**Hand-over after the visit: granulator for beside the moulding press**

The customer runs injection presses in several plants. Sprues, runners and rejects now go by cart to a central grinder, where colours get mixed. They want a plastic granulator beside each press: scrap in at the top, a knife rotor, a screen, and a bin of regrind below. We expect to sell 200 a year.

**Work**
- Largest reject: a flat tray 225 x 270 mm with 2 mm walls. Usual feed is 10 kg/h, with peaks of 60 kg/h.
- Regrind must pass a 10 mm round-hole sieve. The bin must hold 30 litres.
- Two shifts, five days a week. Local shops must be able to resharpen the knives.

**Place**
- Shut, at most 700 wide, 1,350 deep and 1,700 high, without the cord. It may take more room while open for cleaning.
- At most 450 kg. One or two people roll it from press to press.
- Feed edge no higher than 1,400 above the floor.
- Supply: 460 V, three-phase, 60 Hz, from a 15 A outlet. The motor must be on a NEMA frame, which the plants can replace themselves.

**People**
- At a colour change one operator cleans knives and screen without tools, and never pushes or pulls with more than 200 N.
- Their safety officer asks for 1,200 mm from the feed opening's edge to the knives, along the way an arm could take.
- Nobody may get at turning knives. One fault in the guard circuit must not keep the motor running.
- 85 dB(A) at the operator's place.

**Cost**
- Factory cost at most 7,000 dollars. They compare us with carting scrap to the central grinder, so this is firm.

**Design reasoning**

Directions: x along the rotor, y rearward from its axis, z up from the floor. Sizes are in mm.

## What the scrap asks for

The 225 x 270 tray must fall in flat, so I make the throat 254 x 304.

At a rule-of-thumb 0.04 kWh/kg, 60 kg/h needs 2.4 kW. A 2.2 kW motor is too small. The next common size, 3.7 kW in frame NEMA 184T, draws 6.6 A, within the outlet's 15 A.

Load cases:
- **Cut:** 10 kN on a bed knife.
- **Stall:** 20.2 N m x 3.57 x 0.95 x 2.5 = 171 N m at the rotor, or 1,350 N at the knife edge. Wedged scrap multiplies this, so I allow 4,500 N down on the screen.
- **Hand:** 150 N on the tilting hopper.

## Where things go

| Question | Taken | Also weighed | Why it loses |
|---|---|---|---|
| Motor | low behind the chamber, belts on the left | in line with the rotor | deck 480 + motor 340 = 820 wide; limit 700 |
| Bed knives | on the fixed deck | in the half that opens | hinge play would enter the knife gap |
| Edges | crossed by 5° | parallel | the tray's wall needs 270 x 2 x 40 MPa = 21.6 kN at once |
| Access | hopper and upper chamber tilt back 45° | lift-off hopper | the half is some 150 kg by estimate |
| Feed | zigzag | straight chute | chips fly straight out, and the way to the knives is short |
| Chamber | welded plate | castings | patterns for many large parts, at 200 a year and a firm cost |

With crossed edges only a triangle of wall is cut at any moment: 2 high and 2/tan 5° = 23 long. At 40 MPa that is about 0.9 kN. The 10 kN case then covers a lump about 6.5 thick.

## Keeping a 0.18 gap

Rotor bearings, both knife seats and the chamber's lower side walls stand on one raised bed of the 15 mm deck. The bed is faced after welding and stress relief. The cutting force runs from knife to seat to deck to bearing, and never through the hinge.

Rotor and bed knives slant 2.5° each, in opposite senses, so the gap stays even along the edge. The bed knives have slots with 4 mm of travel and rear adjusters, to make up for regrinding.

The shaft is 60 in diameter between bearings 404 apart. With 10 kN at the middle, bending is 10,000 x 404/4 ÷ 21,200 mm³ = 48 MPa, well below C45's yield of about 305. The middle star is welded on there and the load returns at every cut, so the weld's fatigue life is to be worked out from the expected cuts before release, then tested.

Pulleys of 112 and 400 turn the rotor at 490 rpm, so the knives run at 6.5 m/s. The large pulley's heavy rim is also the flywheel.

## Screen and bin

The screen is 5 thick with 408 holes of 8, and lies 3 outside the cutting circle. Eight-millimetre holes satisfy the sieve and pass no finger, so the bin can come out while the rotor coasts.

The screen hangs in a cradle, pivoted at the rear and clamped by a screw at the front. Each rib is 10 x 43 under the middle of the screen, where it is bent most. The jam load gives 4,500 x 248 x 195/443 = 491 N m over two ribs, and 79 MPa. A jam at one side nearly doubles that; S355 yields at 355.

The bin holds 346 x 453 x 235 = 37 litres up to the skirts that hang into it.

## The way in

Scrap crosses a 220 shelf at 5°, a 340 slide at 23° and a strip curtain, then drops back down the rear slope. The slide's end leaves 255 to that slope, so the tray still passes. Two baffles turn back flying chips. The side and rear walls are double, with 25 mm foam between them against noise.

The hood comes forward to the feed edge and leaves an opening 304 wide and 228 high, which the tray passes flat. Under a hood that stopped 206 behind the edge, an arm could start at the side rim: 430 to the slide's end and 430 on to the cutting circle, only 860 in all. As it is, the shortest way follows shelf and slide: 220 + 340 + 430 = 990. That misses the 1,200 asked for by 210. Before release the hopper must gain them from the 155 of height and 140 of depth still free; to be worked out are the new run of shelf and slide, and the larger hopper's balance on its strut.

## Opening only after the rotor stops

A fine-threaded screw, M12 x 0.75, clamps cradle, deck and upper chamber together. A groove in its nose works the interlock. After 5.8 mm, or 8 turns, the interlock is forced open and the motor is off. The thread lets go after 41 mm, or 55 turns. I estimate 30 s for that, 26 of them with the motor off, against 17 to 25 s for the rotor to run down. This saves a brake, but must be tested. One second between two estimates is no margin against a quick hand: before release the screw must get a lock that holds it until the rotor stands still. To be worked out are the lock's place, how it senses that the rotor stands, and what it does when its supply fails.

Emergency stop, bin, chamber and interlock each open both channels of a safety relay, which drops two contactors in series.

A gas strut carries most of the hopper: 1,300 N x 0.184 m = 239 N m. By estimate 76 N m is left, 17 of them from the hood's reach forward, or 98 N at the pulls, 0.777 m from the hinge. A damper slows the fall, but the lift too: at 20 mm/s, a 5 s swing, its 500 N x 0.107 m adds 69 N at the pulls, 167 in all. A much quicker pull would pass 200, so a softer damper that still checks the fall is to be worked out. A sprung catch holds the hopper open.

## Materials and processes at 200 a year

| Pieces | Material | Process | What it asks of the shape |
|---|---|---|---|
| Deck, upper chamber | S235 | laser, weld, stress relieve, machine | flat plates; stock on fitted faces |
| Base | S235 | laser, fold, weld | 3 and 4 mm sheet; thicker pads for threads |
| Sheet of hopper, guard, bin | DC01 | laser, fold, weld | 1.5 and 2 mm sheet, simple bends |
| Cradle ribs and tongue | S355 | laser, weld | pivot drilled after welding |
| Knife seats | C45 | saw, mill | plain blocks with flat sides to clamp on |
| Knives | D2 | mill, harden, grind | flat faces that a surface grinder can hold |
| Rotor | C45 shaft, S355 stars | turn, plasma cut, weld, mill | knife seats milled after welding |
| Large pulley | cast iron | sand cast, turn | 3° draft, parting at mid-web |
| Small pulley | cast iron | turned from bar | one chucking for grooves and taper |
| Screen | S235 | laser, roll | holes cut in the flat |
| Curtain; linings | PU rubber; foam | cut from sheet | flat outlines |

Bought: motor, UCP 210 pillow blocks, taper bushes, SPA belts, strut, damper, index plungers, casters, latches, switchgear.

## Order of assembly

1. Weld, machine and paint the weldments.
2. Fit casters, bin and motor to the base.
3. Bolt the lower side walls to the knife seats and this frame to the deck, hang cradle and screen below, and screw the deck down.
4. Lower in the rotor with its bearings; bolt and pin them.
5. Fit the bed knives and set the gap with a feeler.
6. Hang the upper chamber, then bolt on the hopper; connect strut and damper.
7. Fit the guard's back, then pulleys and belts, then the guard's cover; wire up and test every guard switch.

## Check against the brief

| Target | Verdict |
|---|---|
| Tray 225 x 270 | met on paper: throat 254 x 304; on the slant just below it 227 remain, only 2 over the tray, so to be tried with real trays at their full height |
| 60 kg/h, two shifts | to be tested, with the knives' life |
| 10 mm sieve | met: 8 mm holes |
| Bin 30 l | met: 37 l |
| 700 x 1,350 x 1,700 | met: 602 x 1,210 x 1,545 |
| 450 kg, rolled by hand | estimated at 350, perhaps 400 with all the plate, which is the limit of two 200 kg casters on an uneven floor; the larger hopper adds to it, so stronger casters must be chosen; to be weighed and rolled |
| Feed edge 1,400 | met: 1,244 |
| 460 V, 15 A, NEMA motor | met when running: 6.8 A, frame 184T; starting on the 15 A fuse to be tested |
| Knives resharpened locally | met: flat knives; the bed knives move up to make good the grinding |
| Cleaning without tools | met: finger screw, hand latches, sprung catches |
| 200 N | not shown: designed for 150, but about 167 at the hopper in a 5 s swing; damper to be changed, then every push and pull to be tested |
| 1,200 to the knives | **missed: about 990** |
| No access to turning knives | **missed**: about 990 at the feed, and 1 s of margin at the screw by estimate; to be tested: that the screw's lock holds through the longest run-down |
| One guard fault | two channels, two contactors; to be tested |
| 85 dB(A) | to be tested |
| 7,000 dollars | not costed, which must be done before release, and the feed's change, the screw's lock and the stronger casters will add to it; served by laser-cut weldments, bought bearings and no brake |

The reach distance is the main weakness, and the safety officer must rule on the changed feed before release. The rotor has no brake, so safe opening rests on the long thread and the lock still to come. The model has none of the changes yet: its hopper is not yet enlarged, its screw has no lock, and the softer damper and stronger casters are still to be chosen. Open, the hopper reaches about 460 behind the shut machine, which may have to be rolled out first.

design.py (build123d, millimetres) builds the pieces and their assembly, and ends with product, the parts list, where each made piece names the folder of its shop programs. Its other words: bodies: what moves as one, the first standing still; joins: how the copies of a body hold; joints: a tree, each at 0 in the pose drawn; stops: copies that meet at the end of a range; loops: pins that close a linkage; couples: gears, screws, belts and cables; followers: pushed along until they touch; order: each copy with the way it comes from, and how far; show: about six seconds of the product at work; beside: lies by the product; in_place: wound, tied or threaded where it sits; yearly: how many are made in a year; spec: the ratings, loads, sizes and flows of such a product; turn: leaves its place by turning; drives: what moves each axis; tools: tool points with their payload; harnesses: wires and cables with their ends, holds and runs, cut to length. Part 1 of 6:

FILE: design.py
"""Beside-the-press plastic granulator: 254 x 304 throat, three-knife open rotor, 3.7 kW belt drive.

x runs along the rotor, y to the rear from the rotor's axis, z up from the floor.
Plates of a weldment keep the machine's y and z; what is used twice starts at x = 0.
"""
from math import acos, asin, atan2, cos, degrees, hypot, pi, radians, sin, sqrt, tan

from build123d import *


CLEAR = {4: 4.5, 5: 5.5, 6: 6.6, 8: 9, 10: 11, 12: 13.5, 14: 15.5}
PITCH = {4: 0.7, 5: 0.8, 6: 1, 8: 1.25, 10: 1.5, 12: 1.75, 14: 2, 16: 2, 20: 2.5}
TAP_DRILL = {4: 3.3, 5: 4.2, 6: 5, 8: 6.8, 10: 8.5, 12: 10.2, 14: 12, 16: 14, 20: 17.5}
PLAY = 0.03  # a side, off a shaft that slides or turns in its hole
PIN_GRIP = 0.02  # a dowel's hole is reamed so much under
UNDERCUT_W = 1.5  # relief groove at a turned shoulder
DRILL_POINT = 0.3  # length of a drill's cone, in diameters
HEX = {5: (8, 3.5, 4.7), 6: (10, 4, 5.2), 8: (13, 5.3, 6.8), 10: (16, 6.4, 8.4), 12: (18, 7.5, 10.8), 16: (24, 10, 14.8), 20: (30, 12.5, 10)}  # flats, head, nut
WASHER = {6: (6.4, 12, 1.6), 8: (8.4, 16, 1.6), 10: (10.5, 20, 2), 16: (17, 30, 3)}
KNIFE_WASHER = (13, 24, 4)  # hardened: bridges a knife's slot
CLINCH_HOLE, WELD_NUT_HOLE, SPACER_D = 8.7, 10.5, 12  # for M6 clinch parts, M8 weld nuts and M8 spacers
GLAND_PLAY, CUTOUT_R = 0.5, 20  # a gland's hole over its thread; corners of service openings
CORD_THREAD, CONDUIT_THREAD, LEAD_THREAD = 25, 20, 16

# Base
BASE_T, FLOOR_T, PAD_T = 4, 3, 10
BASE_X, STEP_X, BASE_FRONT, BASE_REAR, BASE_KNEE = 238, -352, -270, 535, 255
BASE_Z, STEP_Z, WALL_END_Z, BASE_TOP = 100, 252, 275, 465
HOOK_HOLE_D, HOOK_HOLES = 45, [(y, 398) for y in (-155, 195)]  # the base is lifted and hung for painting by them
IN_X, IN_LEFT, IN_FRONT, IN_REAR = BASE_X - BASE_T, STEP_X + BASE_T, BASE_FRONT + BASE_T, BASE_REAR - BASE_T
FLOOR_Z = BASE_Z + PAD_T + FLOOR_T
OPENING_X = 179
BULKHEAD_Y, VENT_X, VENT_Y = 228, (-220, 130), 268
CASTER_PAD = (88, 100)
CASTER_X = (IN_LEFT + CASTER_PAD[0] / 2, IN_X - CASTER_PAD[0] / 2)
CASTER_Y = (IN_FRONT + CASTER_PAD[1] / 2, IN_REAR - CASTER_PAD[1] / 2)
CASTER_HOLES = [(x, y) for x in (-25, 25) for y in (-36, 36)]
WHEEL_D, WHEEL_W, CASTER_PLATE_T, CASTER_TRAIL = 75, 32, 3, 26
BRAKE_PIVOT, BRAKE_SWING = (54, 72), 30
GUIDE_H, GUIDE_T, GUIDE_Y, GUIDE_PLAY, GUIDE_FLARE = 20, 3, BULKHEAD_Y - 10, 1.5, (6, 30)
BIN_DOOR_Z, BIN_HINGE_Z, BIN_KNUCKLE_R = (102, 380), (110, 378), 5
BIN_HINGE = (-OPENING_X - 3, BASE_FRONT - BIN_KNUCKLE_R)
SLIDE_LATCH, SLIDE_LATCH_CUT, SLIDE_LATCH_TRAVEL, SLIDE_LATCH_REACH, SLIDE_LATCH_RAMP = (131, 232), (42, 30), 10, 53, 8

# Bin and deflector
BIN_T, BIN_X, BIN_FRONT, BIN_TOP, BIN_TRAVEL = 1.5, 174.5, -228, 376, 540
BIN_HEM, BIN_HANDLE_W, BIN_HANDLE_REACH, BIN_HANDLE_D, BIN_HANDLE_R = 12, 120, 32, 8, 12  # the shut door holds the bin home by its handle
BIN_HANDLE_Z, BIN_GRIP_Z, HEM_RELIEF = 286, 350, 6  # the second handle is inside the back
SKIRT_X, SKIRT_Z, ROOF_Z = 166.5, 350, 380
SKIRT_NOTCH_X, SKIRT_NOTCH_Z = 136, SKIRT_Z - 4
DEFLECTOR_SCREW_Y = (-150, 10, 170)
BIN_SWITCH_Z, BIN_SWITCH_H, BIN_SWITCH_DEPTH, BIN_SWITCH_FOOT = 355, 80, 36, 5
BIN_SWITCH_SCREWS = [(x, 35) for x in (-24, 24)]  # from the key's slot
SWITCH_KEY_L, SWITCH_KEY_T, SWITCH_SLOT, SWITCH_KEY_SCREWS = 22, 2, (18, 5), [(x, -20) for x in (-8, 8)]

# Deck
PLATE_T = 15
DECK_Z = BASE_TOP + PLATE_T
BED_Z, BED_WING = DECK_Z + 1, (233, 104)  # the raised bed of bearings, knife seats and cheeks
DECK_FRONT, DECK_REAR, DECK_RIGHT, DECK_OPENING = -275, 315, 242, 130
DECK_SLOT_X, DECK_SLOT_REAR = 22, 290
DECK_SCREW_X, DECK_SCREW_Y, DECK_PAD_T = 194, (-253, 164), 15
HALF = 152  # half the width of chamber, throat and mouth
WALL_X = HALF + PLATE_T
CHEEK_REAR, CHEEK_HORN_Y, CHEEK_BOLT_EDGE, SHAFT_HOLE = 175, (150, 160), 14, 62
SCREEN_SIDE_T, SCREEN_BACK_T, SCREEN_SIDE_Y = 12, 6, (-188, 218)
LOCK_POST_T, LOCK_PIN_D, KEEPER_T = 12, 10, 12
BEARING_COVER_X, BEARING_COVER_Y, BEARING_COVER_H, COVER_FOOT_L = WALL_X + 3, 128, 122, 20
BEARING_COVER_SCREWS = [(BASE_X - 24, s * (BEARING_COVER_Y + 11)) for s in (-1, 1)]

# Rotor on UCP 210 pillow blocks
BEARING_H, BEARING_BOLTS, BEARING_FOOT, BEARING_X, BEARING_PIN = 57.2, 159, 21, 202, (21, 95)
AXIS_Z = BED_Z + BEARING_H
SHAFT_D, JOURNAL_D, SEAT_D, SHOULDER_R, CENTRE_D = 60, 50, 45, 1.5, 8
KEY_L, KEY_W, KEY_H, KEY_DEPTH = 45, 14, 9, 5.5
SHOULDER_X, SHAFT_RIGHT, SEAT_X, SHAFT_LEFT, SET_SCREW_X = 183, 234, -244, -318, 228
SLINGER_X, SLINGER_D, SLINGER_T, SLINGER_HUB_D, SLINGER_L, SLINGER_SCREW_X = WALL_X + 2, 88, 2, 70, 12, 7
CUT_R, KNIFE_GAP, SLANT, RAKE = 127, 0.18, 2.5, 33
STAR_X, STAR_T, ARMS = (-120, 0, 120), 30, (0, 120, 240)
ARM_HEAD, GULLET = [(60, 58, 4), (50, 76, 0), (8, 117, 0), (-8, 102, 6)], (-22, 46, 14)  # y, z and radius of an upright arm's corners
ROTOR_KNIFE_L, ROTOR_KNIFE_W, ROTOR_KNIFE_T, ROTOR_KNIFE_HOLE, ROTOR_BEVEL, HEEL_CHAMFER = 297, 70, 16, 44, 45, 1
BED_END_PLAY, BED_KNIFE_W, BED_KNIFE_T, BED_BEVEL, BED_SLOT, BED_SLOT_Y = 0.15, 55, 20, 75, 4, -37.5
BED_KNIFE_L, BED_R = 2 * (HALF - BED_END_PLAY), CUT_R + KNIFE_GAP
BED_SCREW_X, BED_SCREW_R = (-120, -40, 40, 120), 163
SEAT_NOSE, SEAT_BACK, SEAT_LUG_X, SEAT_LUG_Y, SEAT_CHAMFER = (DECK_OPENING, 140), 195, 88, 184, 1.5  # noses of the front and the rear seat
SEAT_BOLTS, SEAT_PINS, SEAT_PIN_D, SEAT_PIN_L = [(x, -BED_SCREW_R) for x in (-80, 0, 80)], [(x, -176) for x in (-100, 100)], 10, 30
ADJUSTER_X, ADJUSTER_L, STEADY_X, STEADY_L = 135, 20, 107, 40
ROTOR_LOCK_R, ROTOR_LOCK_ANGLE, ROTOR_LOCK_HOLE, ROTOR_LOCK_DEPTH = 177, 30, 10.5, 12  # six holes in the pulley's rim
ROTOR_LOCK_X, ROTOR_LOCK_L, ROTOR_LOCK_TRAVEL, ROTOR_LOCK_KNOB, ROTOR_POST_X, ROTOR_POST_R = -259, 48, 16, (36, 16), -232, 17
FIN_X, FIN_T, FIN_Y, FIN_H = -208, 10, (135, 175), 18

# Screen and cradle
SCREEN_R, SCREEN_T, SCREEN_ARC, SCREEN_HOLE, SCREEN_PITCH = 130, 5, 70, 8, 13  # the holes pass no finger
SCREEN_ROWS, SCREEN_COLUMNS, SCREEN_ROW_PITCH = range(-9, 10), 22, 11.3
CRADLE_X, RIB_T, APRON_T, APRON_Y, APRON_FRONT = 151, 10, 3, -185, -262
APRON_X, APRON_WING_Y, APRON_BAR = BIN_X - 1, APRON_Y - 10, (12, 10)
SCREEN_FLANGE_T, SCREEN_FLANGE_W, HORN_Y, HORN_L, HORN_H, THRUST_T, SCREEN_PLAY = 6, 30, 134, 16, 5, 0.5, 0.8
RIB_BELLY_Y, RIB_BELLY_Z, RIB_WAIST_Y = 50, 360, -150  # deepest under the screen's seat
RIB_EYE_R, RIB_NECK, TIE_Y, TIE_H, TIE_DROP = 13, (20, 30), 140, 30, 5
RIB_TOP = BASE_TOP - SCREEN_PLAY - SCREEN_FLANGE_T
SCREEN_FLANGE_Y = sqrt((SCREEN_R + SCREEN_T) ** 2 - (AXIS_Z - RIB_TOP - SCREEN_FLANGE_T) ** 2)
PIVOT, PIVOT_D, PIVOT_HOLE, CLIP_GROOVE_D, CLIP_GROOVE_W = (195, 450), 12, 12.2, 9, 1.3  # bright bar in welded lugs; groove for DIN 6799
PIVOT_CLIP_X = HALF + SCREEN_SIDE_T + 0.2
PIVOT_END = PIVOT_CLIP_X + 5
TONGUE_T, TONGUE_EDGE, TONGUE_HOLE, TONGUE_GUSSET = 10, 16, 10.5, (70, 45, 5)  # length, depth, and the blunt ends
CATCH, CATCH_PIN_D, CATCH_HOLE, CATCH_L, CATCH_TRAVEL, CATCH_EAR = (-210, 440), 6, 6.6, 26, 8, 15

# Upper chamber
CHAMBER_X, CHAMBER_Y, CHAMBER_FOOT, CHAMBER_TOP = 235, 220, DECK_Z + 1, 652
CHAMBER_IN = CHAMBER_Y - PLATE_T
TOP_Z = CHAMBER_TOP + PLATE_T
TOP_FRONT, TOP_REAR, TAIL_REAR, TAIL_T = -255, 330, 718, 6
THROAT, THROAT_T, GUSSET_T = (-178, 76), 6, 6
THROAT_KNEES, THROAT_GAP, THROAT_END_GAP = [(-140, 582), (134, 598)], 1, 2
THROAT_SEAL, THROAT_SQUEEZE = (4, 25), 1.5
BACK_OPENING_X, BACK_OPENING_Z = HALF + 3, 600
PARTING_Z, PARTING_KNEE, PARTING_SLOPE, PARTING_RELIEF, CHEEK_HORN_GAP = AXIS_Z + 8, 25, 11, 0.2, 4  # the side walls part above the bed knives
GUSSET_FRONT, GUSSET_DROP, CORNER_GUSSET = TOP_FRONT + 2, (75, 95), (75, 55)
TAIL_NOTCH_X, TAIL_NOTCH_REAR = (180, 220), 405
NAME_PLATE, NAME_PLATE_SIZE, NAME_PLATE_T, RIVET_D, RIVET_L = (81.5, 603), (101, 84), 1, 3, 6
NAME_PLATE_RIVETS = [(NAME_PLATE[0] + x, NAME_PLATE[1] + z) for x in (-46, 46) for z in (-37.5, 37.5)]
WINDOW_X, WINDOW_Z = (178, 210), (542, 590)
HINGE, HINGE_D, BUSH_D, POST_X, POST_T, TILT = (252, AXIS_Z), 20, 26, 197, 20, 45
HINGE_SHIM = (20.2, 28, 2.9)  # a pack between post and lug, picked to centre the chamber on the cheeks
STAY_R, STAY_ANGLE, STAY_PLAY = 104, 188, 2  # the hopper's catch, from the hinge, and over the horn at full tilt
STAY_PIN_D, STAY_L, STAY_GAP, STAY_TRAVEL, STAY_EYE_R, STAY_ROOT_H = 10, 34, 3, 9, 16, 55
POST_R, LUG_REAR, LUG_FOOT, HEEL_L, RIB_END, RIB_TIP = 25, HINGE[0] + 28, HINGE[1] - 40, 185, TAIL_REAR - 90, 12
HINGE_PIN_L, HINGE_HEAD_D, HINGE_HEAD_T = CHAMBER_X - HALF, 28, 5
STRUT_X, STRUT_FOOT, STRUT_HEAD, STRUT_STROKE = 180, (485, 140), (450, 432), 70
STRUT_L = hypot(STRUT_HEAD[0] - STRUT_FOOT[0], STRUT_HEAD[1] - STRUT_FOOT[1])
STRUT_ARM_T, ANCHOR_T, STRUT_BOLT_Y = 20, 12, (240, 305)
STRUT_EYE_X, STRUT_ARM_EDGE, STRUT_ARM_DEPTH, ANCHOR_EDGE, ANCHOR_TOE, SNIPE = STRUT_X - 6, 22, (35, 40), 15, 25, 6
STRUT_BOLTS = [(STRUT_X + STRUT_ARM_T / 2, y) for y in STRUT_BOLT_Y]
STRUT_ARM_KNEE = (345, 552)  # clears the deck's edge at full tilt
DAMPER_FOOT, DAMPER_HEAD, DAMPER_STROKE = (BULKHEAD_Y + FLOOR_T + IN_REAR - STRUT_FOOT[0], STRUT_FOOT[1]), (375, 602), 120
DAMPER_L, DAMPER_EYE_X = hypot(DAMPER_HEAD[0] - DAMPER_FOOT[0], DAMPER_HEAD[1] - DAMPER_FOOT[1]), HALF - STRUT_X + STRUT_EYE_X
CONDUIT_D, STRAP_T = 22, 1.5
CONDUIT_CLIPS, CLIP_FOOT = [(95, 645, -25), (125, 380, -160)], 22  # place and heading
CONDUIT_SLOT_X, CONDUIT_SLOT_Y = (-135, 115), (235, 400)
CONDUIT_Z = [TOP_Z + CONDUIT_D / 2, TOP_Z + 3 * CONDUIT_D / 2]  # the motor's, and the bin switch's on top of it
CONDUIT_OUT = [(-160, 420), (-90, 610), (10, 660)]
CONDUIT_LOOP = [(190, 585), (220, 505), (198, 420)]
LOCK_Y, LOCK_PITCH, LOCK_SHANK_D, LOCK_NOSE_D, LOCK_RELIEF = -248, 0.75, 8, 10, (6.2, 2)  # thread, shank and nose
LOCK_THREAD, LOCK_NOSE, LOCK_L = (58, 68), 81, 88  # from the knob
LOCK_GROOVE_D, LOCK_GROOVE_W, LOCK_GROOVE_RAMP = 5, 3, 30  # the interlock's cam
KNOB_D, KNOB_H, KNOB_PIN_D, KNOB_PIN_L, KNOB_PIN_Z = 28, 12, 3, 26, -7.5  # pin
LOCK_Z = BASE_TOP - TONGUE_T
LOCK_DROP = LOCK_THREAD[0] - TONGUE_T  # out of its bush, the screw hangs on the tongue by its thread
BLOCK_X, BLOCK_FRONT, BLOCK_Z, BLOCK_STEP = 24, -268, (482, 543), (12, 4)
BLOCK_WALL, BLOCK_POCKET_W, BLOCK_POCKET_DEPTH, PLUNGER_HOLE = 14, 20, 30, 9
LOCK_BUSH_D, LOCK_BUSH_SEAT, LOCK_BUSH_RELIEF, LOCK_BUSH_L, LOCK_BUSH_GRIP = 18, 16, 15.4, 42, 0.03
SWITCH_X, SWITCH_Z, PLUNGER_Z = (-79, -45), (492, 538), 529
PLUNGER_TIP_D, PLUNGER_IN, PLUNGER_OUT = 5, 3.5, 1.5  # its travel each way from the running position
SWITCH_SCREWS, SWITCH_SEAT_Y = [(x, 499) for x in (-72, -52)], -CHAMBER_Y - 30
LEAD_D, LEAD_EXIT, LEAD_HOLE, LEAD_SLOT, LEAD_CLIP_FOOT = 5.6, (-52, 530), 12, 20, 11  # the interlock's cable
LEAD_RISERS = [(-181, -172), (-137, -194)]  # the chamber switch's cable, and the interlock's
WALL_CLIP = (-95, 595, 40)  # x, z and turn on the back of the chamber's front
FLANGE_CLIP = (-166, -243)
CHAMBER_SWITCH_T, CHAMBER_SWITCH_L, CHAMBER_SWITCH_Z, CHAMBER_SWITCH_SCREWS = 22, 85, DECK_Z + 4, [(x, 74) for x in (-10, 10)]
SWITCH_PAD, SWITCH_PAD_T = (34, 20), 3
CAM_LOCK, CAM_REACH, CAM_HANDLE_Y = (177, 604), 32, -325
CAM_SWING, CAM_THROW, HOOK_T, SPINDLE_D, SPINDLE_FLATS = 90, 3.5, 10, 12, 9
LOCK_PIN_ANGLE, LOCK_PIN_L = 285, 22
LOCK_POST_Y, LOCK_POST_EDGE, LOCK_POST_W = 14 - CHAMBER_IN, (15, 13), (37, 28)
HOOK_BOSS, HOOK_L, HOOK_NOSE, HOOK_SLOT_W, HOOK_SLOT_ARC, COLLAR_R = 9, 48, (32, -14), 14, (235, 275, 315), 8
HANDLE_D, HANDLE_H, SOCKET_L, LEVER_W, LEVER_L, LEVER_Z = 32, 20, 16, 16, 68, (-14, -2)
CROSS_PIN_D, CROSS_PIN_L, CROSS_PIN_Z = 4, 30, -12
HANDLE_OUT = -CAM_HANDLE_Y - CHAMBER_Y
SHIM_T, FRICTION_T = 0.5, 2.5  # the friction washer is squeezed to 2
SPINDLE_Z, FLATS_Z = (-PLATE_T - HOOK_T - 1.8, HANDLE_OUT - 5), -PLATE_T - 2
LATCH, LATCH_SCREW, LATCH_SWING, LATCH_REACH, LATCH_FOOT_T, KEEPER_NOSE = (-196, -242, 535), 29, 60, 27, 3, (5, 10)
LATCH_SLOT = 4  # the latch is drawn up tight under its keeper before its screws are tightened
LATCH_SCREWS = [(LATCH[0] + s * LATCH_SCREW, LATCH[2] - 4) for s in (-1, 1)]

# Belt drive: NEMA 184T motor, two SPA belts, QD bushes
MOTOR_H, MOTOR_FOOT_T, MOTOR_SHAFT_D, MOTOR_SHAFT_L = 114.3, 12, 28.575, 69.85
MOTOR_HOLES_X, MOTOR_HOLES_Y = (69.85, 209.55), (-95.25, 95.25)
MOTOR_X, MOTOR_Y, MOTOR_SOLE = -245, 390, 219
MOTOR_Z = MOTOR_SOLE + MOTOR_H
SHAFT_NOTCH_Y, SHAFT_NOTCH_Z = MOTOR_Y - 45, MOTOR_Z - 25
RAIL_W, RAIL_H, TAKE_UP, BELT_SLACK = 56, 30, 20, 17
SLOT_L, SLOT_Y = TAKE_UP + BELT_SLACK, MOTOR_Y + (TAKE_UP - BELT_SLACK) / 2
MOTOR_BOX_X, MOTOR_PORT_Z, PORT_L = (100, 175), 130, 40
RAIL_X = [MOTOR_X + x for x in MOTOR_HOLES_X]
SLIDE_BAR_W, SLIDE_BAR_H, SLIDE_BAR_L, JACK_DROP, RAIL_BOLT_Y = 25, 60, 224, 32, (-65, 35)
JACK_THREAD_L, JACK_L = 25, 90
RAIL_Z, JACK_Z = MOTOR_SOLE - SLIDE_BAR_H, MOTOR_SOLE - JACK_DROP
BIG_PULLEY, SMALL_PULLEY, PULLEY_X, PULLEY_W, GROOVES = 400, 112, -300, 35, (10, 25)
BIG_VEE, SMALL_VEE, PULLEY_EDGE = 38, 34, 0.5
HUB_R, HUB_L, RELIEF_R, RIM_R, WEB_T, WEB_HOLE_D, WEB_HOLE_R, DRAFT = 56, 50, 36, 165, 12, 70, 112, 3
HUB = [(HUB_R, PULLEY_W, 1), (HUB_R, HUB_L - 1), (HUB_R - 1, HUB_L)]
HUB_RELIEF = [(RELIEF_R + 1, HUB_L), (RELIEF_R, HUB_L - 1), (RELIEF_R, PULLEY_W, 1)]
QD_SK = dict(taper=71.42, flange=98.4, circle=84.15, flange_t=13, length=49, screw=8)
QD_SH = dict(taper=47.52, flange=68.3, circle=57.15, flange_t=10, length=33, screw=6)
QD_GAP, QD_SET_X = 3, -8
KEY_X, MOTOR_KEY_Z, MOTOR_KEY_L, MOTOR_KEY_W = PULLEY_X + 10, 10.75, 40, 6.35
BELT_W, BELT_RISE, BELT_H, GROOVE_DEPTH = 11, 2.75, 10, 11  # SPA: width at the datum, rise over it, height, and the groove under it
MOTOR_RPM, MOTOR_NM = 1750, 20.2
RATIO = BIG_PULLEY / SMALL_PULLEY

# Belt guard
GUARD_T, GUARD_X, GUARD_FRONT, GUARD_REAR, GUARD_Z = 1.5, -360, -256, 490, 268  # the cord has room between its front and the open bin door
GUARD_BEND_R, GUARD_RELIEF, GUARD_LIP_X, FACET_X, FACET_Y = 3, 6, -248, GUARD_X + 16, GUARD_FRONT + 9
GUARD_ROOF = [(GUARD_FRONT, 725), (-175, 770), (120, 770), (GUARD_REAR, 440), (GUARD_REAR, GUARD_Z)]
GUARD_EDGE, GUARD_SCREW_X, GUARD_FRONT_SCREWS, GUARD_REAR_SCREWS = -242, -272, (355, 610), (315, 405)
GUARD_TAB_X, GUARD_TAB_INSET = GUARD_SCREW_X - 14, 15
GUARD_BACK_SCREWS = [(y, z) for y in (-225, 250) for z in (310, 420)]

# Hopper: the corners of its side, from the chin round to the heel
SHEET, HOPPER_X, HOPPER_Z, HOPPER_TOP, FACE_Y, BACK_Y = 2, 203, 748, 1527, -478, 575
CHIN, JAW, BROW, LIP, APEX = (-381, HOPPER_Z), (FACE_Y, 831), (FACE_Y, 1156), (-458, 1244), (12, HOPPER_TOP)
CROWN, KNEE, HEEL = (BACK_Y, HOPPER_TOP), (BACK_Y, 1305), (185, HOPPER_Z)
SHELL_X, LINER_X = HOPPER_X - SHEET, HALF + SHEET
MOUTH_SLOPE = degrees(atan2(APEX[1] - LIP[1], APEX[0] - LIP[0]))
MOUTH = Pos(0, *LIP) * Rot(MOUTH_SLOPE, 0, 0)  # y up the rim, z out of it
SEAL_T, COVER_SEAL_T, SEAL_GRIP = 3, 10, 0.5  # as cut: squeezed by a third in their gaps; their holes grip the spacers
GASKET_GAP, FLANGE_T, FLANGE_REAR, FLANGE_BOLT_X, FLANGE_BOLT_Y = WASHER[10][2], 6, 145, 188, (-228, -53, 122)
FLANGE_Z = TOP_Z + GASKET_GAP + FLANGE_T
FLANGE_BOLTS = [(s * FLANGE_BOLT_X, y) for s in (-1, 0, 1) for y in FLANGE_BOLT_Y if s or y != FLANGE_BOLT_Y[1]]
JACKING_HOLES = [(s * FLANGE_BOLT_X, 60) for s in (-1, 1)]
SHELF_SLOPE, SHELF_L, TRAY_SLOPE, TRAY_L, LINER_BACK = 5, 220, 23, 340, 525
LINER_NECK, LINER_SHIN, LINER_KNEE = (THROAT[1], 692), (187, 803), (LINER_BACK, 1286)
LINER_WAIST, BAFFLE_KNEE, UPPER_BAFFLE = 860, 840, [(335, 1330), (LINER_BACK, 1460), (LINER_BACK, 1490)]
HOOD_FRONT, HOOD_TOP, HOOD_LIP, HOOD_TAB_X, HOOD_BOLT, RIM_BOLT_X = -468, 1511.7, 40, 198, 60, (LINER_X + SHELL_X) / 2
HOOD_RISE, HOOD_EAR_BOLT, HOOD_EAR_END, SPRING_WASHER_T = 2.2, 35, 52, 2
HOOD = Pos(0, HOOD_FRONT, HOOD_TOP) * Rot(HOOD_RISE, 0, 0)
COVER_X, COVER_FRONT, COVER_REAR, COVER_LIP, COVER_GAP, COVER_BOLT_Y = 215, 100, 470, 30, 7, (120, 285, 450)
HEADER_FOOT, COVER_OPENING = 1492, (130, 440)
LINING_T, CURTAIN_BAR_T = 25, 6
LINING = [(-120, 950), (195, 865), (480, 1272), (480, 1290), (-38, 1429), (-330, 1252), (-120, 1160)]
REAR_LINING, REAR_LINING_RISE = (260, 520), 40
HATCH_RISE, HATCH_SIZE, HATCH_COVER, HATCH_T = 382, (366, 534), (402, 556), 1.5  # up the hopper's back slope
HATCH_SCREWS = [(x, y) for x in (-192, 192) for y in (-255, -85, 85, 255)]
FLAP_CREST, FLAP_DROOP, FLAP_R, FLAP_L = 1533, 33, 4, (122, 108)
CURTAIN_Y, CURTAIN_SCREW_Z, CURTAIN_SCREW_X, CURTAIN_HEM, SLIT_TOP, STRIPS = 18, 1506, (-120, -40, 40, 120), 1130, 1468, 11
BUTTON, CAP_OFFSET, BUTTON_TRAVEL, CONTACT_DEPTH, PULL, PULL_CUT = (-400, 1104), 14, 3, 45, (-382, 988), (44, 100)
LENS, LENS_Z = (22, 7), (9, 13)
EMERGENCY, EMERGENCY_TRAVEL, EMERGENCY_DEPTH, DEVICE_HOLE = (-365, BUTTON[1]), 4, 36, 22.5

# Control box
DOOR_X, DOOR_Z, DOORWAY_Z = 156, (834, 1150), (852, 1130)
DOOR_Y = FACE_Y - 2 * SHEET
DOOR_HINGE, DOOR_HINGE_L, KNUCKLES, PIANO_PIN_D, PIANO_BORE = (DOOR_Y - 1, 828), 262, 9, 5, 5.2
DOOR_LATCH_Z, DOOR_LATCH_SCREW, DOOR_LATCH_HOLE = 1112, 22.5, 24.5
DOOR_EDGE, DOOR_GAP, SEAL_W = 16, 3, 8
DOORWAY_X, JAMB_W, JAMB_DEPTH, JAMB_L = 143, 30, DOOR_EDGE - SHEET, DOORWAY_Z[1] - DOORWAY_Z[0] + 4
BOX_Y, BOX_TOP, STANDOFF_L, PANEL_X, PANEL_Z = -283, 1150, 12, DOORWAY_X - 2, (858, 1124)
BOX_FACE, PANEL_Y = BOX_Y - SHEET, BOX_Y - STANDOFF_L - SHEET
PANEL_SCREWS = [(x, z) for x in (-130, 130) for z in (872, 1104)]
DIN_Z, DIN_SCREW_X, TRANSFORMER = 1050, (-130, 130), (75, 915)
OVERLOAD_Z = DIN_Z - 72
GEAR = {"Terminals": (-123, DIN_Z, 32, 56, 48, 8), "Safety relay": (-95, DIN_Z, 22.5, 99, 114, 4), "Safety contactor": (-59, DIN_Z, 45, 78, 86, 5),
        "Contactor": (-12, DIN_Z, 45, 78, 86, 6), "Overload relay": (-12, OVERLOAD_Z, 45, 66, 70, 7),
        "Fuse holder": (TRANSFORMER[0], DIN_Z, 53, 80, 64, 3)}  # x, z, width, height, depth, poles
ISOLATOR, ISOLATOR_SIZE, ISOLATOR_DEPTH, ISOLATOR_PLATE, ISOLATOR_PLATE_T = (-385, 874), (45, 90), 70, (80, 104), 4  # in the left wall
ISOLATOR_SCREWS = [(x, y) for x in (-33, 33) for y in (-40, 40)]
EARTH_HOLES, DOOR_STUD = [(-68, 930), (12, 885), (128, 990)], (70, 880)
BOND_X, BOND_Y, BOND_Z = -65, 285, 620  # studs for the strap across the hinge
GASKET_BOND_Y, BOX_STUD = (185, 122), (175, 930)  # studs for the strap across the gasket, and for the hopper's own
EARTH_WASHER_T, LUG_T, EARTH_LUGS = 0.7, 0.8, (1, 3, 1, 1, 1, 1, 1, 1, 1)
TIE_MOUNT_H = 4.5
PANEL_TIES = {"chamber": (-112, 872, 0), "interlock": (-91, 872, 0), "supply": (-68, 872, 0), "relay": (-30, 882, 0), "upper": (29, 1088, 0),
              "lower": (24, 985, 0), "left": (-50, 1113, 90), "right": (100, 1113, -90),
              "chamber end": (-123, 930, 0), "interlock end": (-100, 930, 0)}  # x, z, and the turn from upright
WALL_TIES = {"motor": (-54, 808, -55), "bin": (-170, 935, 0)}
SIDE_TIE, ROOF_TIES = (-430, 1040), {"roof left": (-115, -425), "roof right": (10, -385)}
TRANSFORMER_SCREWS = [(TRANSFORMER[0] + x, TRANSFORMER[1] + z) for x in (-28, 28) for z in (-40, 40)]
GEAR_SCREWS, GEAR_NUT_HOLE = [(x, DIN_Z) for x in DIN_SCREW_X] + TRANSFORMER_SCREWS, 5.4  # M4 clinch nuts
CORD_GRIP, CORD_D, CORD_LEAN, MESH_L = (-83, -325), 17, 11, 135
CORD_DROP = [(-128, -332, 450), (-145, -345, 300), (-150, -385, 200), (-145, -460, 130)]
COIL, COIL_R, COIL_Z, COIL_TIES, COIL_TIE_W = (-240, -455), 102, 26, (85, 215), 7.6  # the spare cord on the floor
TUBE_D, TUBE_WALL, TUBE_END = 20, 1.5, 130
BOX_PORTS = [(-LINER_X - TUBE_D / 2, z) for z in (805, 840)]
BACK_PORT_X, BACK_PORT_RISE, SWITCH_PORTS = -177, (40, 80), [(-160, -322), (-120, -305)]


# ---------------------------------------------------------------- sketch and feature helpers

def rounded_corners(points):
    """For each corner (u, v) or (u, v, radius), its point or the three points of its arc."""
    corners, arcs = [Vector(*p[:2]) for p in points], []
    for k, (point, here) in enumerate(zip(points, corners)):
        radius = point[2] if len(point) > 2 else 0
        if not radius:
            arcs.append([here])
            continue
        back, on = (corners[k - 1] - here).normalized(), (corners[(k + 1) % len(points)] - here).normalized()
        half = acos(back.dot(on)) / 2
        leg = radius / tan(half)
        arcs.append([here + back * leg, here + (back + on).normalized() * (radius / sin(half) - radius), here + on * leg])
    return arcs


def outline(points):
    """A face from corners (u, v) or (u, v, radius)."""
    arcs, edges = rounded_corners(points), []
    for arc, following in zip(arcs, arcs[1:] + arcs[:1]):
        if len(arc) == 3:
            edges.append(Edge.make_three_point_arc(*arc))
        if (following[0] - arc[-1]).length > 1e-6:
            edges.append(Edge.make_line(arc[-1], following[0]))
    return Face(Wire(edges))


def rect(u0, u1, v0, v1, radius=0):
    return outline([(u0, v0, radius), (u1, v0, radius), (u1, v1, radius), (u0, v1, radius)])


def window(centre, size, radius=0):
    return rect(centre[0] - size[0] / 2, centre[0] + size[0] / 2, centre[1] - size[1] / 2, centre[1] + size[1] / 2, radius)


def discs(d, *centres):
    return [Pos(*c) * Face(Wire.make_circle(d / 2)) for c in centres or [(0, 0)]]


def polar(radius, angle, centre=(0, 0)):
    return centre[0] + radius * cos(radians(angle)), centre[1] + radius * sin(radians(angle))


def toward(a, b, distance):
    share = distance / hypot(b[0] - a[0], b[1] - a[1])
    return a[0] + (b[0] - a[0]) * share, a[1] + (b[1] - a[1]) * share


def heading(a, b):
    return degrees(atan2(b[1] - a[1], b[0] - a[0]))


def folded(points, t, radius=None):
    """The section of a bent sheet: one face follows the points, the metal lies on their left."""
    radius, path = radius or t, [Vector(*p) for p in points]
    ways = [(b - a).normalized() for a, b in zip(path, path[1:])]
    near, far = [], []
    for here, before, after in zip(path, ways[:1] + ways, ways + ways[-1:]):
        across = Vector(-before.Y - after.Y, before.X + after.X) * (t / (1 + before.dot(after)))
        turn = before.cross(after).Z
        radii = (0, 0) if abs(turn) < 1e-9 else (radius + t, radius) if turn > 0 else (radius, radius + t)
        near.append((here.X, here.Y, radii[0]))
        far.append((here.X + across.X, here.Y + across.Y, radii[1]))
    return outline(near + far[::-1])


def pad(axis, sketch, start, end, mode=Mode.ADD, frame=Location()):
    """Extrudes a sketch along an axis; it is drawn in (y, z) for X, (x, z) for Y and (x, y) for Z."""
    plane, way = {"X": (Plane.YZ, 1), "Y": (Plane.XZ, -1), "Z": (Plane.XY, 1)}[axis]
    plane = Plane(frame * plane.offset(way * start).location)
    faces = sketch if isinstance(sketch, list) else [sketch]
    extrude([plane.location * face for face in faces], amount=way * (end - start), dir=plane.z_dir, mode=mode)


def cut(axis, sketch, start, end, frame=Location()):
    pad(axis, sketch, start, end, Mode.SUBTRACT, frame)


def turned(axis, points, mode=Mode.ADD):
    """Revolves corners (radius, place along the axis) about X or Z."""
    if axis == "X":
        revolve(outline([(p[1], p[0], *p[2:]) for p in points]), Axis.X, mode=mode)
    else:
        revolve(Plane.XZ.location * outline(points), Axis.Z, mode=mode)


def neck(root, outer, start, end):
    """A groove round z, from the diameter outer down to root."""
    turned("Z", [(root / 2, start), (outer / 2, start), (outer / 2, end), (root / 2, end)], Mode.SUBTRACT)


def blind_threads(d, depth, places):
    """Tapped holes that run down from the places; the core is drilled three pitches deeper."""
    core, floor = TAP_DRILL[d] / 2, -depth - 3 * PITCH[d]
    section = Plane.XZ.location * outline([(0, 0), (d / 2, 0), (d / 2, -depth), (core, -depth), (core, floor), (0, floor - DRILL_POINT * TAP_DRILL[d])])
    for place in places:
        revolve(place * section, Axis.Z.located(place), mode=Mode.SUBTRACT)


def blind_holes(d, depth, places):
    """Drilled or reamed holes that run down from the places."""
    section = Plane.XZ.location * outline([(0, 0), (d / 2, 0), (d / 2, -depth), (0, -depth - DRILL_POINT * d)])
    for place in places:
        revolve(place * section, Axis.Z.located(place), mode=Mode.SUBTRACT)


def hexagon(flats):
    return outline([polar(flats / sqrt(3), a) for a in range(0, 360, 60)])


def at(x, y, z, way):
    """A place whose z points along way."""
    return Plane((x, y, z), x_dir=(0, 1, 0) if way[0] else (1, 0, 0), z_dir=way).location


UP, DOWN, LEFT, RIGHT, FRONT, REAR = (0, 0, 1), (0, 0, -1), (-1, 0, 0), (1, 0, 0), (0, -1, 0), (0, 1, 0)
AXIS = Pos(0, 0, AXIS_Z)
MOTOR = Pos(MOTOR_X, MOTOR_Y, MOTOR_Z)
MOTOR_PORT = MOTOR * at(MOTOR_BOX_X[1], 0, MOTOR_PORT_Z, RIGHT)
SLEEVE = Pos(0, 0, 22) * Rot(0, -CORD_LEAN, 0)
STRUT = Pos(STRUT_EYE_X, *STRUT_FOOT) * Rot(heading(STRUT_FOOT, STRUT_HEAD) - 90, 0, 0)
DAMPER = Pos(DAMPER_EYE_X, *DAMPER_FOOT) * Rot(heading(DAMPER_FOOT, DAMPER_HEAD) - 90, 0, 0)
LOCK_PIN, ROTOR_LOCK = polar(CAM_REACH, LOCK_PIN_ANGLE, CAM_LOCK), polar(ROTOR_LOCK_R, ROTOR_LOCK_ANGLE, (0, AXIS_Z))
STAY, CHEEK_HORN_Z = polar(STAY_R, STAY_ANGLE, HINGE), polar(STAY_R, STAY_ANGLE - TILT, HINGE)[1] - STAY_PIN_D / 2 - STAY_PLAY
CHEEK_BOLTS = [(s * (nose + CHEEK_BOLT_EDGE), BED_Z + CHEEK_BOLT_EDGE) for s, nose in zip((-1, 1), SEAT_NOSE)]
TRAY_START = polar(SHEET, heading(LIP, BROW) + 90, toward(LIP, BROW, SHEET))
TRAY_KNEE = polar(SHELF_L, -SHELF_SLOPE, TRAY_START)
TRAY_END = polar(TRAY_L, -TRAY_SLOPE, TRAY_KNEE)
BACK_PORTS = [Pos(BACK_PORT_X, *toward(HEEL, KNEE, rise)) * Rot(heading(KNEE, HEEL), 0, 0) for rise in BACK_PORT_RISE]
HATCH = Pos(0, *toward(HEEL, KNEE, HATCH_RISE)) * Rot(heading(KNEE, HEEL), 0, 0)
REAR_SLOPE = Pos(0, *[(a + b) / 2 for a, b in zip(LINER_SHIN, LINER_KNEE)]) * Rot(heading(LINER_KNEE, LINER_SHIN), 0, 0)
BIN_SWITCH = at(0, BULKHEAD_Y + FLOOR_T, BIN_SWITCH_Z, REAR) * Rot(0, 0, 180)
BIN_PORT = BIN_SWITCH * at(0, BIN_SWITCH_H, BIN_SWITCH_DEPTH / 2, REAR)
CHAMBER_SWITCH = at(-WALL_X - SWITCH_PAD_T, LEAD_RISERS[0][1], CHAMBER_SWITCH_Z, LEFT) * Rot(0, 0, 180)
SWITCH_KEYS = [BIN_SWITCH * Pos(0, 0, -FLOOR_T), Pos(*LEAD_RISERS[0], DECK_Z) * Rot(0, 0, -90)]
ISOLATOR_SEAT = at(-HOPPER_X, *ISOLATOR, LEFT) * Rot(0, 0, 180)
CONDUIT_PORTS = [BACK_PORTS[0], MOTOR_PORT, BACK_PORTS[1], BIN_PORT]
LEAD_SEATS = [Pos(*FLANGE_CLIP, FLANGE_Z) * Rot(0, 0, -90), at(WALL_CLIP[0], -CHAMBER_IN, WALL_CLIP[1], REAR) * Rot(0, 0, WALL_CLIP[2])]
CLIP_BOLTS = [polar(CLIP_FOOT, turn + 90, (x, y)) for x, y, turn in CONDUIT_CLIPS]
COIL_TURNS = [polar(CORD_D + 0.5, a, (0, COIL_Z)) for a in range(60, 420, 60)]  # outward and up, where the turns pass the tie
EARTH_SEATS = [*[at(x, PANEL_Y, z, FRONT) for x, z in EARTH_HOLES], at(DOOR_STUD[0], DOOR_Y + SHEET, DOOR_STUD[1], REAR),
               at(BOND_X, CHAMBER_Y, BOND_Z, REAR), at(BOND_X, BOND_Y, DECK_Z, UP),
               *[at(BOND_X, y, z, UP) for y, z in zip(GASKET_BOND_Y, (TOP_Z, FLANGE_Z))], at(BOX_STUD[0], BOX_FACE, BOX_STUD[1], FRONT)]
TIE_SEATS = {**{name: at(x, y, z, FRONT) * Rot(0, 0, turn) for y, ties in ((PANEL_Y, PANEL_TIES), (BOX_FACE, WALL_TIES)) for name, (x, z, turn) in ties.items()},
             **{name: at(x, y, BOX_TOP - SHEET, DOWN) * Rot(0, 0, 90) for name, (x, y) in ROOF_TIES.items()}, "side": at(-SHELL_X, *SIDE_TIE, RIGHT)}
# Rotor and bed knives slant opposite ways by one angle, so the gap is even along the edge.
KNIFE_SEATS = [Rot(arm, 0, 0) * Pos(0, 0, CUT_R) * Rot(0, 0, SLANT) * Rot(RAKE - 90, 0, 0) for arm in ARMS]
BED_SLANT = Pos(BED_KNIFE_T / 2 * sin(radians(SLANT)), 0, 0) * Rot(0, SLANT, 0)
BED_SEATS = [AXIS, AXIS * Pos(0, 0, BED_KNIFE_T / cos(radians(SLANT))) * Rot(0, 0, 180)]
STEADY_SCREWS = [(AXIS * BED_SLANT * Pos(x, -SEAT_BACK, -BED_KNIFE_T / 2)).position for x in (-STEADY_X, STEADY_X)]
APRON_REACH = hypot(APRON_FRONT - PIVOT[0], ROOF_Z - PIVOT[1])
CRADLE_SWING = degrees(asin((PIVOT[1] - FLOOR_Z) / APRON_REACH) - asin((PIVOT[1] - ROOF_Z) / APRON_REACH))


# ---------------------------------------------------------------- base

def make_base_floor():
    with BuildPart() as p:
        pad("Z", outline([(IN_LEFT, IN_FRONT), (IN_X, IN_FRONT, 5), (IN_X, IN_REAR), (IN_LEFT, IN_REAR)]), FLOOR_Z - FLOOR_T, FLOOR_Z)
        cut("Z", rect(*VENT_X, VENT_Y, BASE_REAR + CUTOUT_R, CUTOUT_R), BASE_Z, FLOOR_Z)  # air for the motor, and a spanner's way to the rail bolts
    return p.part


def make_base_right_wall():
    with BuildPart() as p:
        pad("Z", folded([(OPENING_X, BASE_FRONT), (BASE_X, BASE_FRONT), (BASE_X, BASE_REAR)], BASE_T), BASE_Z, BASE_TOP)
        cut("X", outline([(BASE_KNEE, BASE_TOP), (BASE_REAR, WALL_END_Z), (BASE_REAR, BASE_TOP)]), IN_X, BASE_X)
        cut("X", discs(HOOK_HOLE_D, *HOOK_HOLES), IN_X, BASE_X)
    return p.part


def make_base_left_wall():
    with BuildPart() as p:
        pad("X", outline([(IN_FRONT, FLOOR_Z), (IN_REAR, FLOOR_Z), (IN_REAR, WALL_END_Z), (BASE_KNEE, BASE_TOP), (IN_FRONT, BASE_TOP)]), -BASE_X, -IN_X)
        cut("X", rect(SHAFT_NOTCH_Y, IN_REAR, SHAFT_NOTCH_Z, BASE_TOP, 15), -BASE_X, -IN_X)  # passes the motor's shaft
        cut("X", discs(WELD_NUT_HOLE, *GUARD_BACK_SCREWS) + discs(HOOK_HOLE_D, *HOOK_HOLES), -BASE_X, -IN_X)
    return p.part


def make_base_front():
    with BuildPart() as p:
        pad("Y", outline([(STEP_X, BASE_Z, 8), (-OPENING_X, BASE_Z), (-OPENING_X, BASE_TOP), (-BASE_X, BASE_TOP), (-BASE_X, STEP_Z),
                          (STEP_X, STEP_Z, 2 * BASE_T)]), BASE_FRONT, IN_FRONT)
    return p.part


def make_base_step():
    with BuildPart() as p:
        pad("Y", folded([(-BASE_X, STEP_Z), (STEP_X, STEP_Z), (STEP_X, BASE_Z)], BASE_T), IN_FRONT, IN_REAR)
    return p.part


def make_base_back():
    with BuildPart() as p:
        pad("Y", outline([(STEP_X, BASE_Z), (IN_X, BASE_Z), (IN_X, STEP_Z), (STEP_X, STEP_Z, 2 * BASE_T)]), IN_REAR, BASE_REAR)
        cut("Y", discs(CLEAR[10], *[(x, JACK_Z) for x in RAIL_X]), IN_REAR, BASE_REAR)
    return p.part


def make_bulkhead():
    with BuildPart() as p:
        pad("Y", rect(-IN_X, IN_X, FLOOR_Z, BASE_TOP), BULKHEAD_Y, BULKHEAD_Y + FLOOR_T)
        cut("Z", [rect(-20, 20, -31, 6, 3), *discs(5, *BIN_SWITCH_SCREWS)], -FLOOR_T, 0, BIN_SWITCH)  # the window passes the bin's key
    return p.part


def make_caster_pad():
    with BuildPart() as p:
        pad("Z", window((0, 0), CASTER_PAD, 5), 0, PAD_T)
        cut("Z", discs(8, *CASTER_HOLES), 0, PAD_T)
    return p.part


def make_deck_pad():
    with BuildPart() as p:
        pad("Z", rect(OPENING_X - DECK_SCREW_X, IN_X - DECK_SCREW_X, IN_FRONT - DECK_SCREW_Y[0], BULKHEAD_Y - DECK_SCREW_Y[1], 5), -DECK_PAD_T / 2, DECK_PAD_T / 2)
        cut("Z", discs(14), -DECK_PAD_T, DECK_PAD_T)
    return p.part


def make_bin_guide():  # flared to lead the bin in
    out, straight = GUIDE_FLARE[0], GUIDE_Y - GUIDE_FLARE[1]
    with BuildPart() as p:
        pad("Z", folded([(out, GUIDE_Y), (0, straight), (0, -straight), (out, -GUIDE_Y)], GUIDE_T), 0, GUIDE_H)
    return p.part


def make_motor_rail():  # slotted to take up and slacken the belts
    x, foot = RAIL_W / 2, RAIL_Z - RAIL_H
    with BuildPart() as p:
        pad("Y", folded([(x, foot), (x, RAIL_Z), (-x, RAIL_Z), (-x, foot)], BASE_T), BULKHEAD_Y + FLOOR_T, IN_REAR)
        cut("Z", [window((0, SLOT_Y + y), (CLEAR[10], SLOT_L + CLEAR[10]), CLEAR[10] / 2) for y in RAIL_BOLT_Y], RAIL_Z - BASE_T, RAIL_Z)
    return p.part


def make_slide_bar():  # carries the motor on a rail: clamped from below, drawn back by the nuts on its stud
    with BuildPart() as p:
        pad("Y", rect(-SLIDE_BAR_W / 2, SLIDE_BAR_W / 2, -SLIDE_BAR_H, 0), -SLIDE_BAR_L / 2, SLIDE_BAR_L / 2)
        blind_threads(10, 19, [Pos(0, y, 0) for y in MOTOR_HOLES_Y] + [at(0, y, -SLIDE_BAR_H, DOWN) for y in RAIL_BOLT_Y])
        blind_threads(10, JACK_THREAD_L, [at(0, SLIDE_BAR_L / 2, -JACK_DROP, REAR)])
    return p.part


def make_strut_anchor():
    (y, z), edge = STRUT_FOOT, ANCHOR_EDGE
    with BuildPart() as p:
        pad("X", outline([(IN_REAR - SNIPE, FLOOR_Z), (IN_REAR, FLOOR_Z + SNIPE), (IN_REAR, z + edge), (y - edge, z + edge, 12), (y - ANCHOR_TOE, FLOOR_Z)]), 0, ANCHOR_T)
        cut("X", discs(8, STRUT_FOOT), 0, ANCHOR_T)
    return p.part


def make_bin_door():
    with BuildPart() as p:
        pad("Y", rect(-OPENING_X + 2, OPENING_X - 2, *BIN_DOOR_Z, 6), BASE_FRONT, IN_FRONT)
        cut("Y", window(SLIDE_LATCH, SLIDE_LATCH_CUT), BASE_FRONT, IN_FRONT)
    return p.part


# ---------------------------------------------------------------- bin

def bin_end():
    x, z, edge = BIN_X - BIN_T, FLOOR_Z + BIN_T, BIN_TOP - 2 * BIN_T
    return outline([(-x, z, BIN_T), (x, z, BIN_T), (x, edge), (-x, edge)])


def bin_hem(face, way):
    """The section of a top edge that is folded back inside; the bin lies toward way (1 or -1) of the outer face."""
    inner = face + way * 3 * BIN_T
    return folded([(face, BIN_TOP - BIN_HEM), (face, BIN_TOP), (inner, BIN_TOP), (inner, BIN_TOP - BIN_HEM)][::-way], BIN_T, BIN_T / 2)

def make_bin_body():
    edge = BIN_TOP - 2 * BIN_T
    with BuildPart() as p:
        pad("Y", folded([(-BIN_X, edge), (-BIN_X, FLOOR_Z), (BIN_X, FLOOR_Z), (BIN_X, edge)], BIN_T), BIN_FRONT, BULKHEAD_Y)
        pad("Y", [bin_hem(-way * BIN_X, way) for way in (-1, 1)], BIN_FRONT + HEM_RELIEF, BULKHEAD_Y - HEM_RELIEF)
    return p.part


def make_bin_front():
    with BuildPart() as p:
        pad("Y", bin_end(), BIN_FRONT, BIN_FRONT + BIN_T)
        pad("X", bin_hem(BIN_FRONT, 1), HEM_RELIEF - BIN_X, BIN_X - HEM_RELIEF)
    return p.part


def make_bin_back():
    with BuildPart() as p:
        pad("Y", bin_end(), BULKHEAD_Y - BIN_T, BULKHEAD_Y)
        cut("Y", [rect(s * SKIRT_NOTCH_X, s * BIN_X, SKIRT_NOTCH_Z, BIN_TOP) for s in (-1, 1)], BULKHEAD_Y - BIN_T, BULKHEAD_Y)  # notches pass skirts and cradle ribs
        cut("Z", discs(CLEAR[4], *SWITCH_KEY_SCREWS), -BIN_T, 0, SWITCH_KEYS[0])
    return p.part


def make_bin_handle():
    x = BIN_HANDLE_W / 2
    with BuildPart() as p:
        with BuildLine():
            FilletPolyline((-x, 0), (-x, -BIN_HANDLE_REACH), (x, -BIN_HANDLE_REACH), (x, 0), radius=BIN_HANDLE_R)
        with BuildSketch(Plane((-x, 0, 0), z_dir=FRONT)):
            Circle(BIN_HANDLE_D / 2)
        sweep()
    return p.part


def make_deflector():
    with BuildPart() as p:
        pad("Y", folded([(SKIRT_X, SKIRT_Z), (SKIRT_X, ROOF_Z), (-SKIRT_X, ROOF_Z), (-SKIRT_X, SKIRT_Z)], BIN_T), APRON_Y + 5, BULKHEAD_Y - 1)
        cut("Z", rect(-HALF, HALF, APRON_Y, SCREEN_SIDE_Y[1] - SCREEN_BACK_T, 2), SKIRT_Z, ROOF_Z)
        cut("Z", discs(CLEAR[5], *[(s * (HALF + SCREEN_SIDE_T / 2), y) for s in (-1, 1) for y in DEFLECTOR_SCREW_Y]), SKIRT_Z, ROOF_Z)
    return p.part


# ---------------------------------------------------------------- deck and screen chamber

def bed_outline():
    """A cross: knife seats and cheeks stand round the opening, the bearings on its wings."""
    quarter = [(*BED_WING, 5), (WALL_X, BED_WING[1], 12), (WALL_X, SEAT_BACK, 0)]
    half = quarter + [(-x, y, radius) for x, y, radius in quarter[::-1]]
    return outline(half + [(-x, -y, radius) for x, y, radius in half])


def make_deck():
    """The datum of the cut: its bed is faced once the weldment is stress relieved. Eye bolts in the four M16 holes lift it."""
    with BuildPart() as p:
        pad("Z", rect(-BASE_X, DECK_RIGHT, DECK_FRONT, DECK_REAR, 8), BASE_TOP, DECK_Z)
        pad("Z", bed_outline(), DECK_Z, BED_Z)
        cut("Z", rect(-HALF, HALF, -DECK_OPENING, DECK_OPENING), BASE_TOP, BED_Z)
        cut("Z", discs(16, (0, LOCK_Y)) + discs(6, *BEARING_COVER_SCREWS), BASE_TOP, DECK_Z)
        cut("Z", rect(-DECK_SLOT_X, DECK_SLOT_X, BULKHEAD_Y + FLOOR_T, DECK_SLOT_REAR, CUTOUT_R), BASE_TOP, DECK_Z)  # passes the bin switch's conduit
        cut("Z", discs(4, *SWITCH_KEY_SCREWS), -PLATE_T, 0, SWITCH_KEYS[1])
        for turn in (0, 180):  # the knife seats
            cut("Z", discs(CLEAR[12], *SEAT_BOLTS) + discs(SEAT_PIN_D - PIN_GRIP, *SEAT_PINS), BASE_TOP, BED_Z, Rot(0, 0, turn))
        for s in (-1, 1):
            cut("Z", discs(CLEAR[14], *[(s * DECK_SCREW_X, y) for y in DECK_SCREW_Y]), BASE_TOP, DECK_Z)
            cut("Z", discs(16, *[(s * BEARING_X, e * BEARING_BOLTS / 2) for e in (-1, 1)]), BASE_TOP, BED_Z)  # UCP 210 frame
            cut("Z", discs(6 - PIN_GRIP, *[(s * BEARING_X + e * BEARING_PIN[0], e * BEARING_PIN[1]) for e in (-1, 1)]), BASE_TOP, BED_Z)
    return p.part


def parting(y, rise=0):
    """A point on the line where cheek and chamber side part, or so far over it: level in front of the shaft, rising behind."""
    return y, PARTING_Z + max(y - PARTING_KNEE, 0) * tan(radians(PARTING_SLOPE)) + rise


def make_cheek():
    """The fixed half of a side wall, bolted tight to the ends of both knife seats. The right one's horn takes the hopper's catch"""
    (foot, crest), r = CHEEK_HORN_Y, SHAFT_HOLE / 2
    with BuildPart() as p:
        pad("X", outline([(-SEAT_BACK, BED_Z), (CHEEK_REAR, BED_Z), (CHEEK_REAR, CHEEK_HORN_Z), (crest, CHEEK_HORN_Z), (*parting(foot), 9), parting(PARTING_KNEE), parting(-SEAT_BACK)]), 0, PLATE_T)
        cut("X", rect(-r, r, AXIS_Z - r, CHAMBER_TOP, r), 0, PLATE_T)
        cut("X", discs(CLEAR[10], *CHEEK_BOLTS), 0, PLATE_T)
    return p.part


def seat_face(k):
    """Where the front (0) or rear (1) bed knife lies, from the deck's bed."""
    return Pos(0, 0, BED_SEATS[k].position.Z - BED_Z) * BED_SLANT * Pos(0, 0, -BED_KNIFE_T)
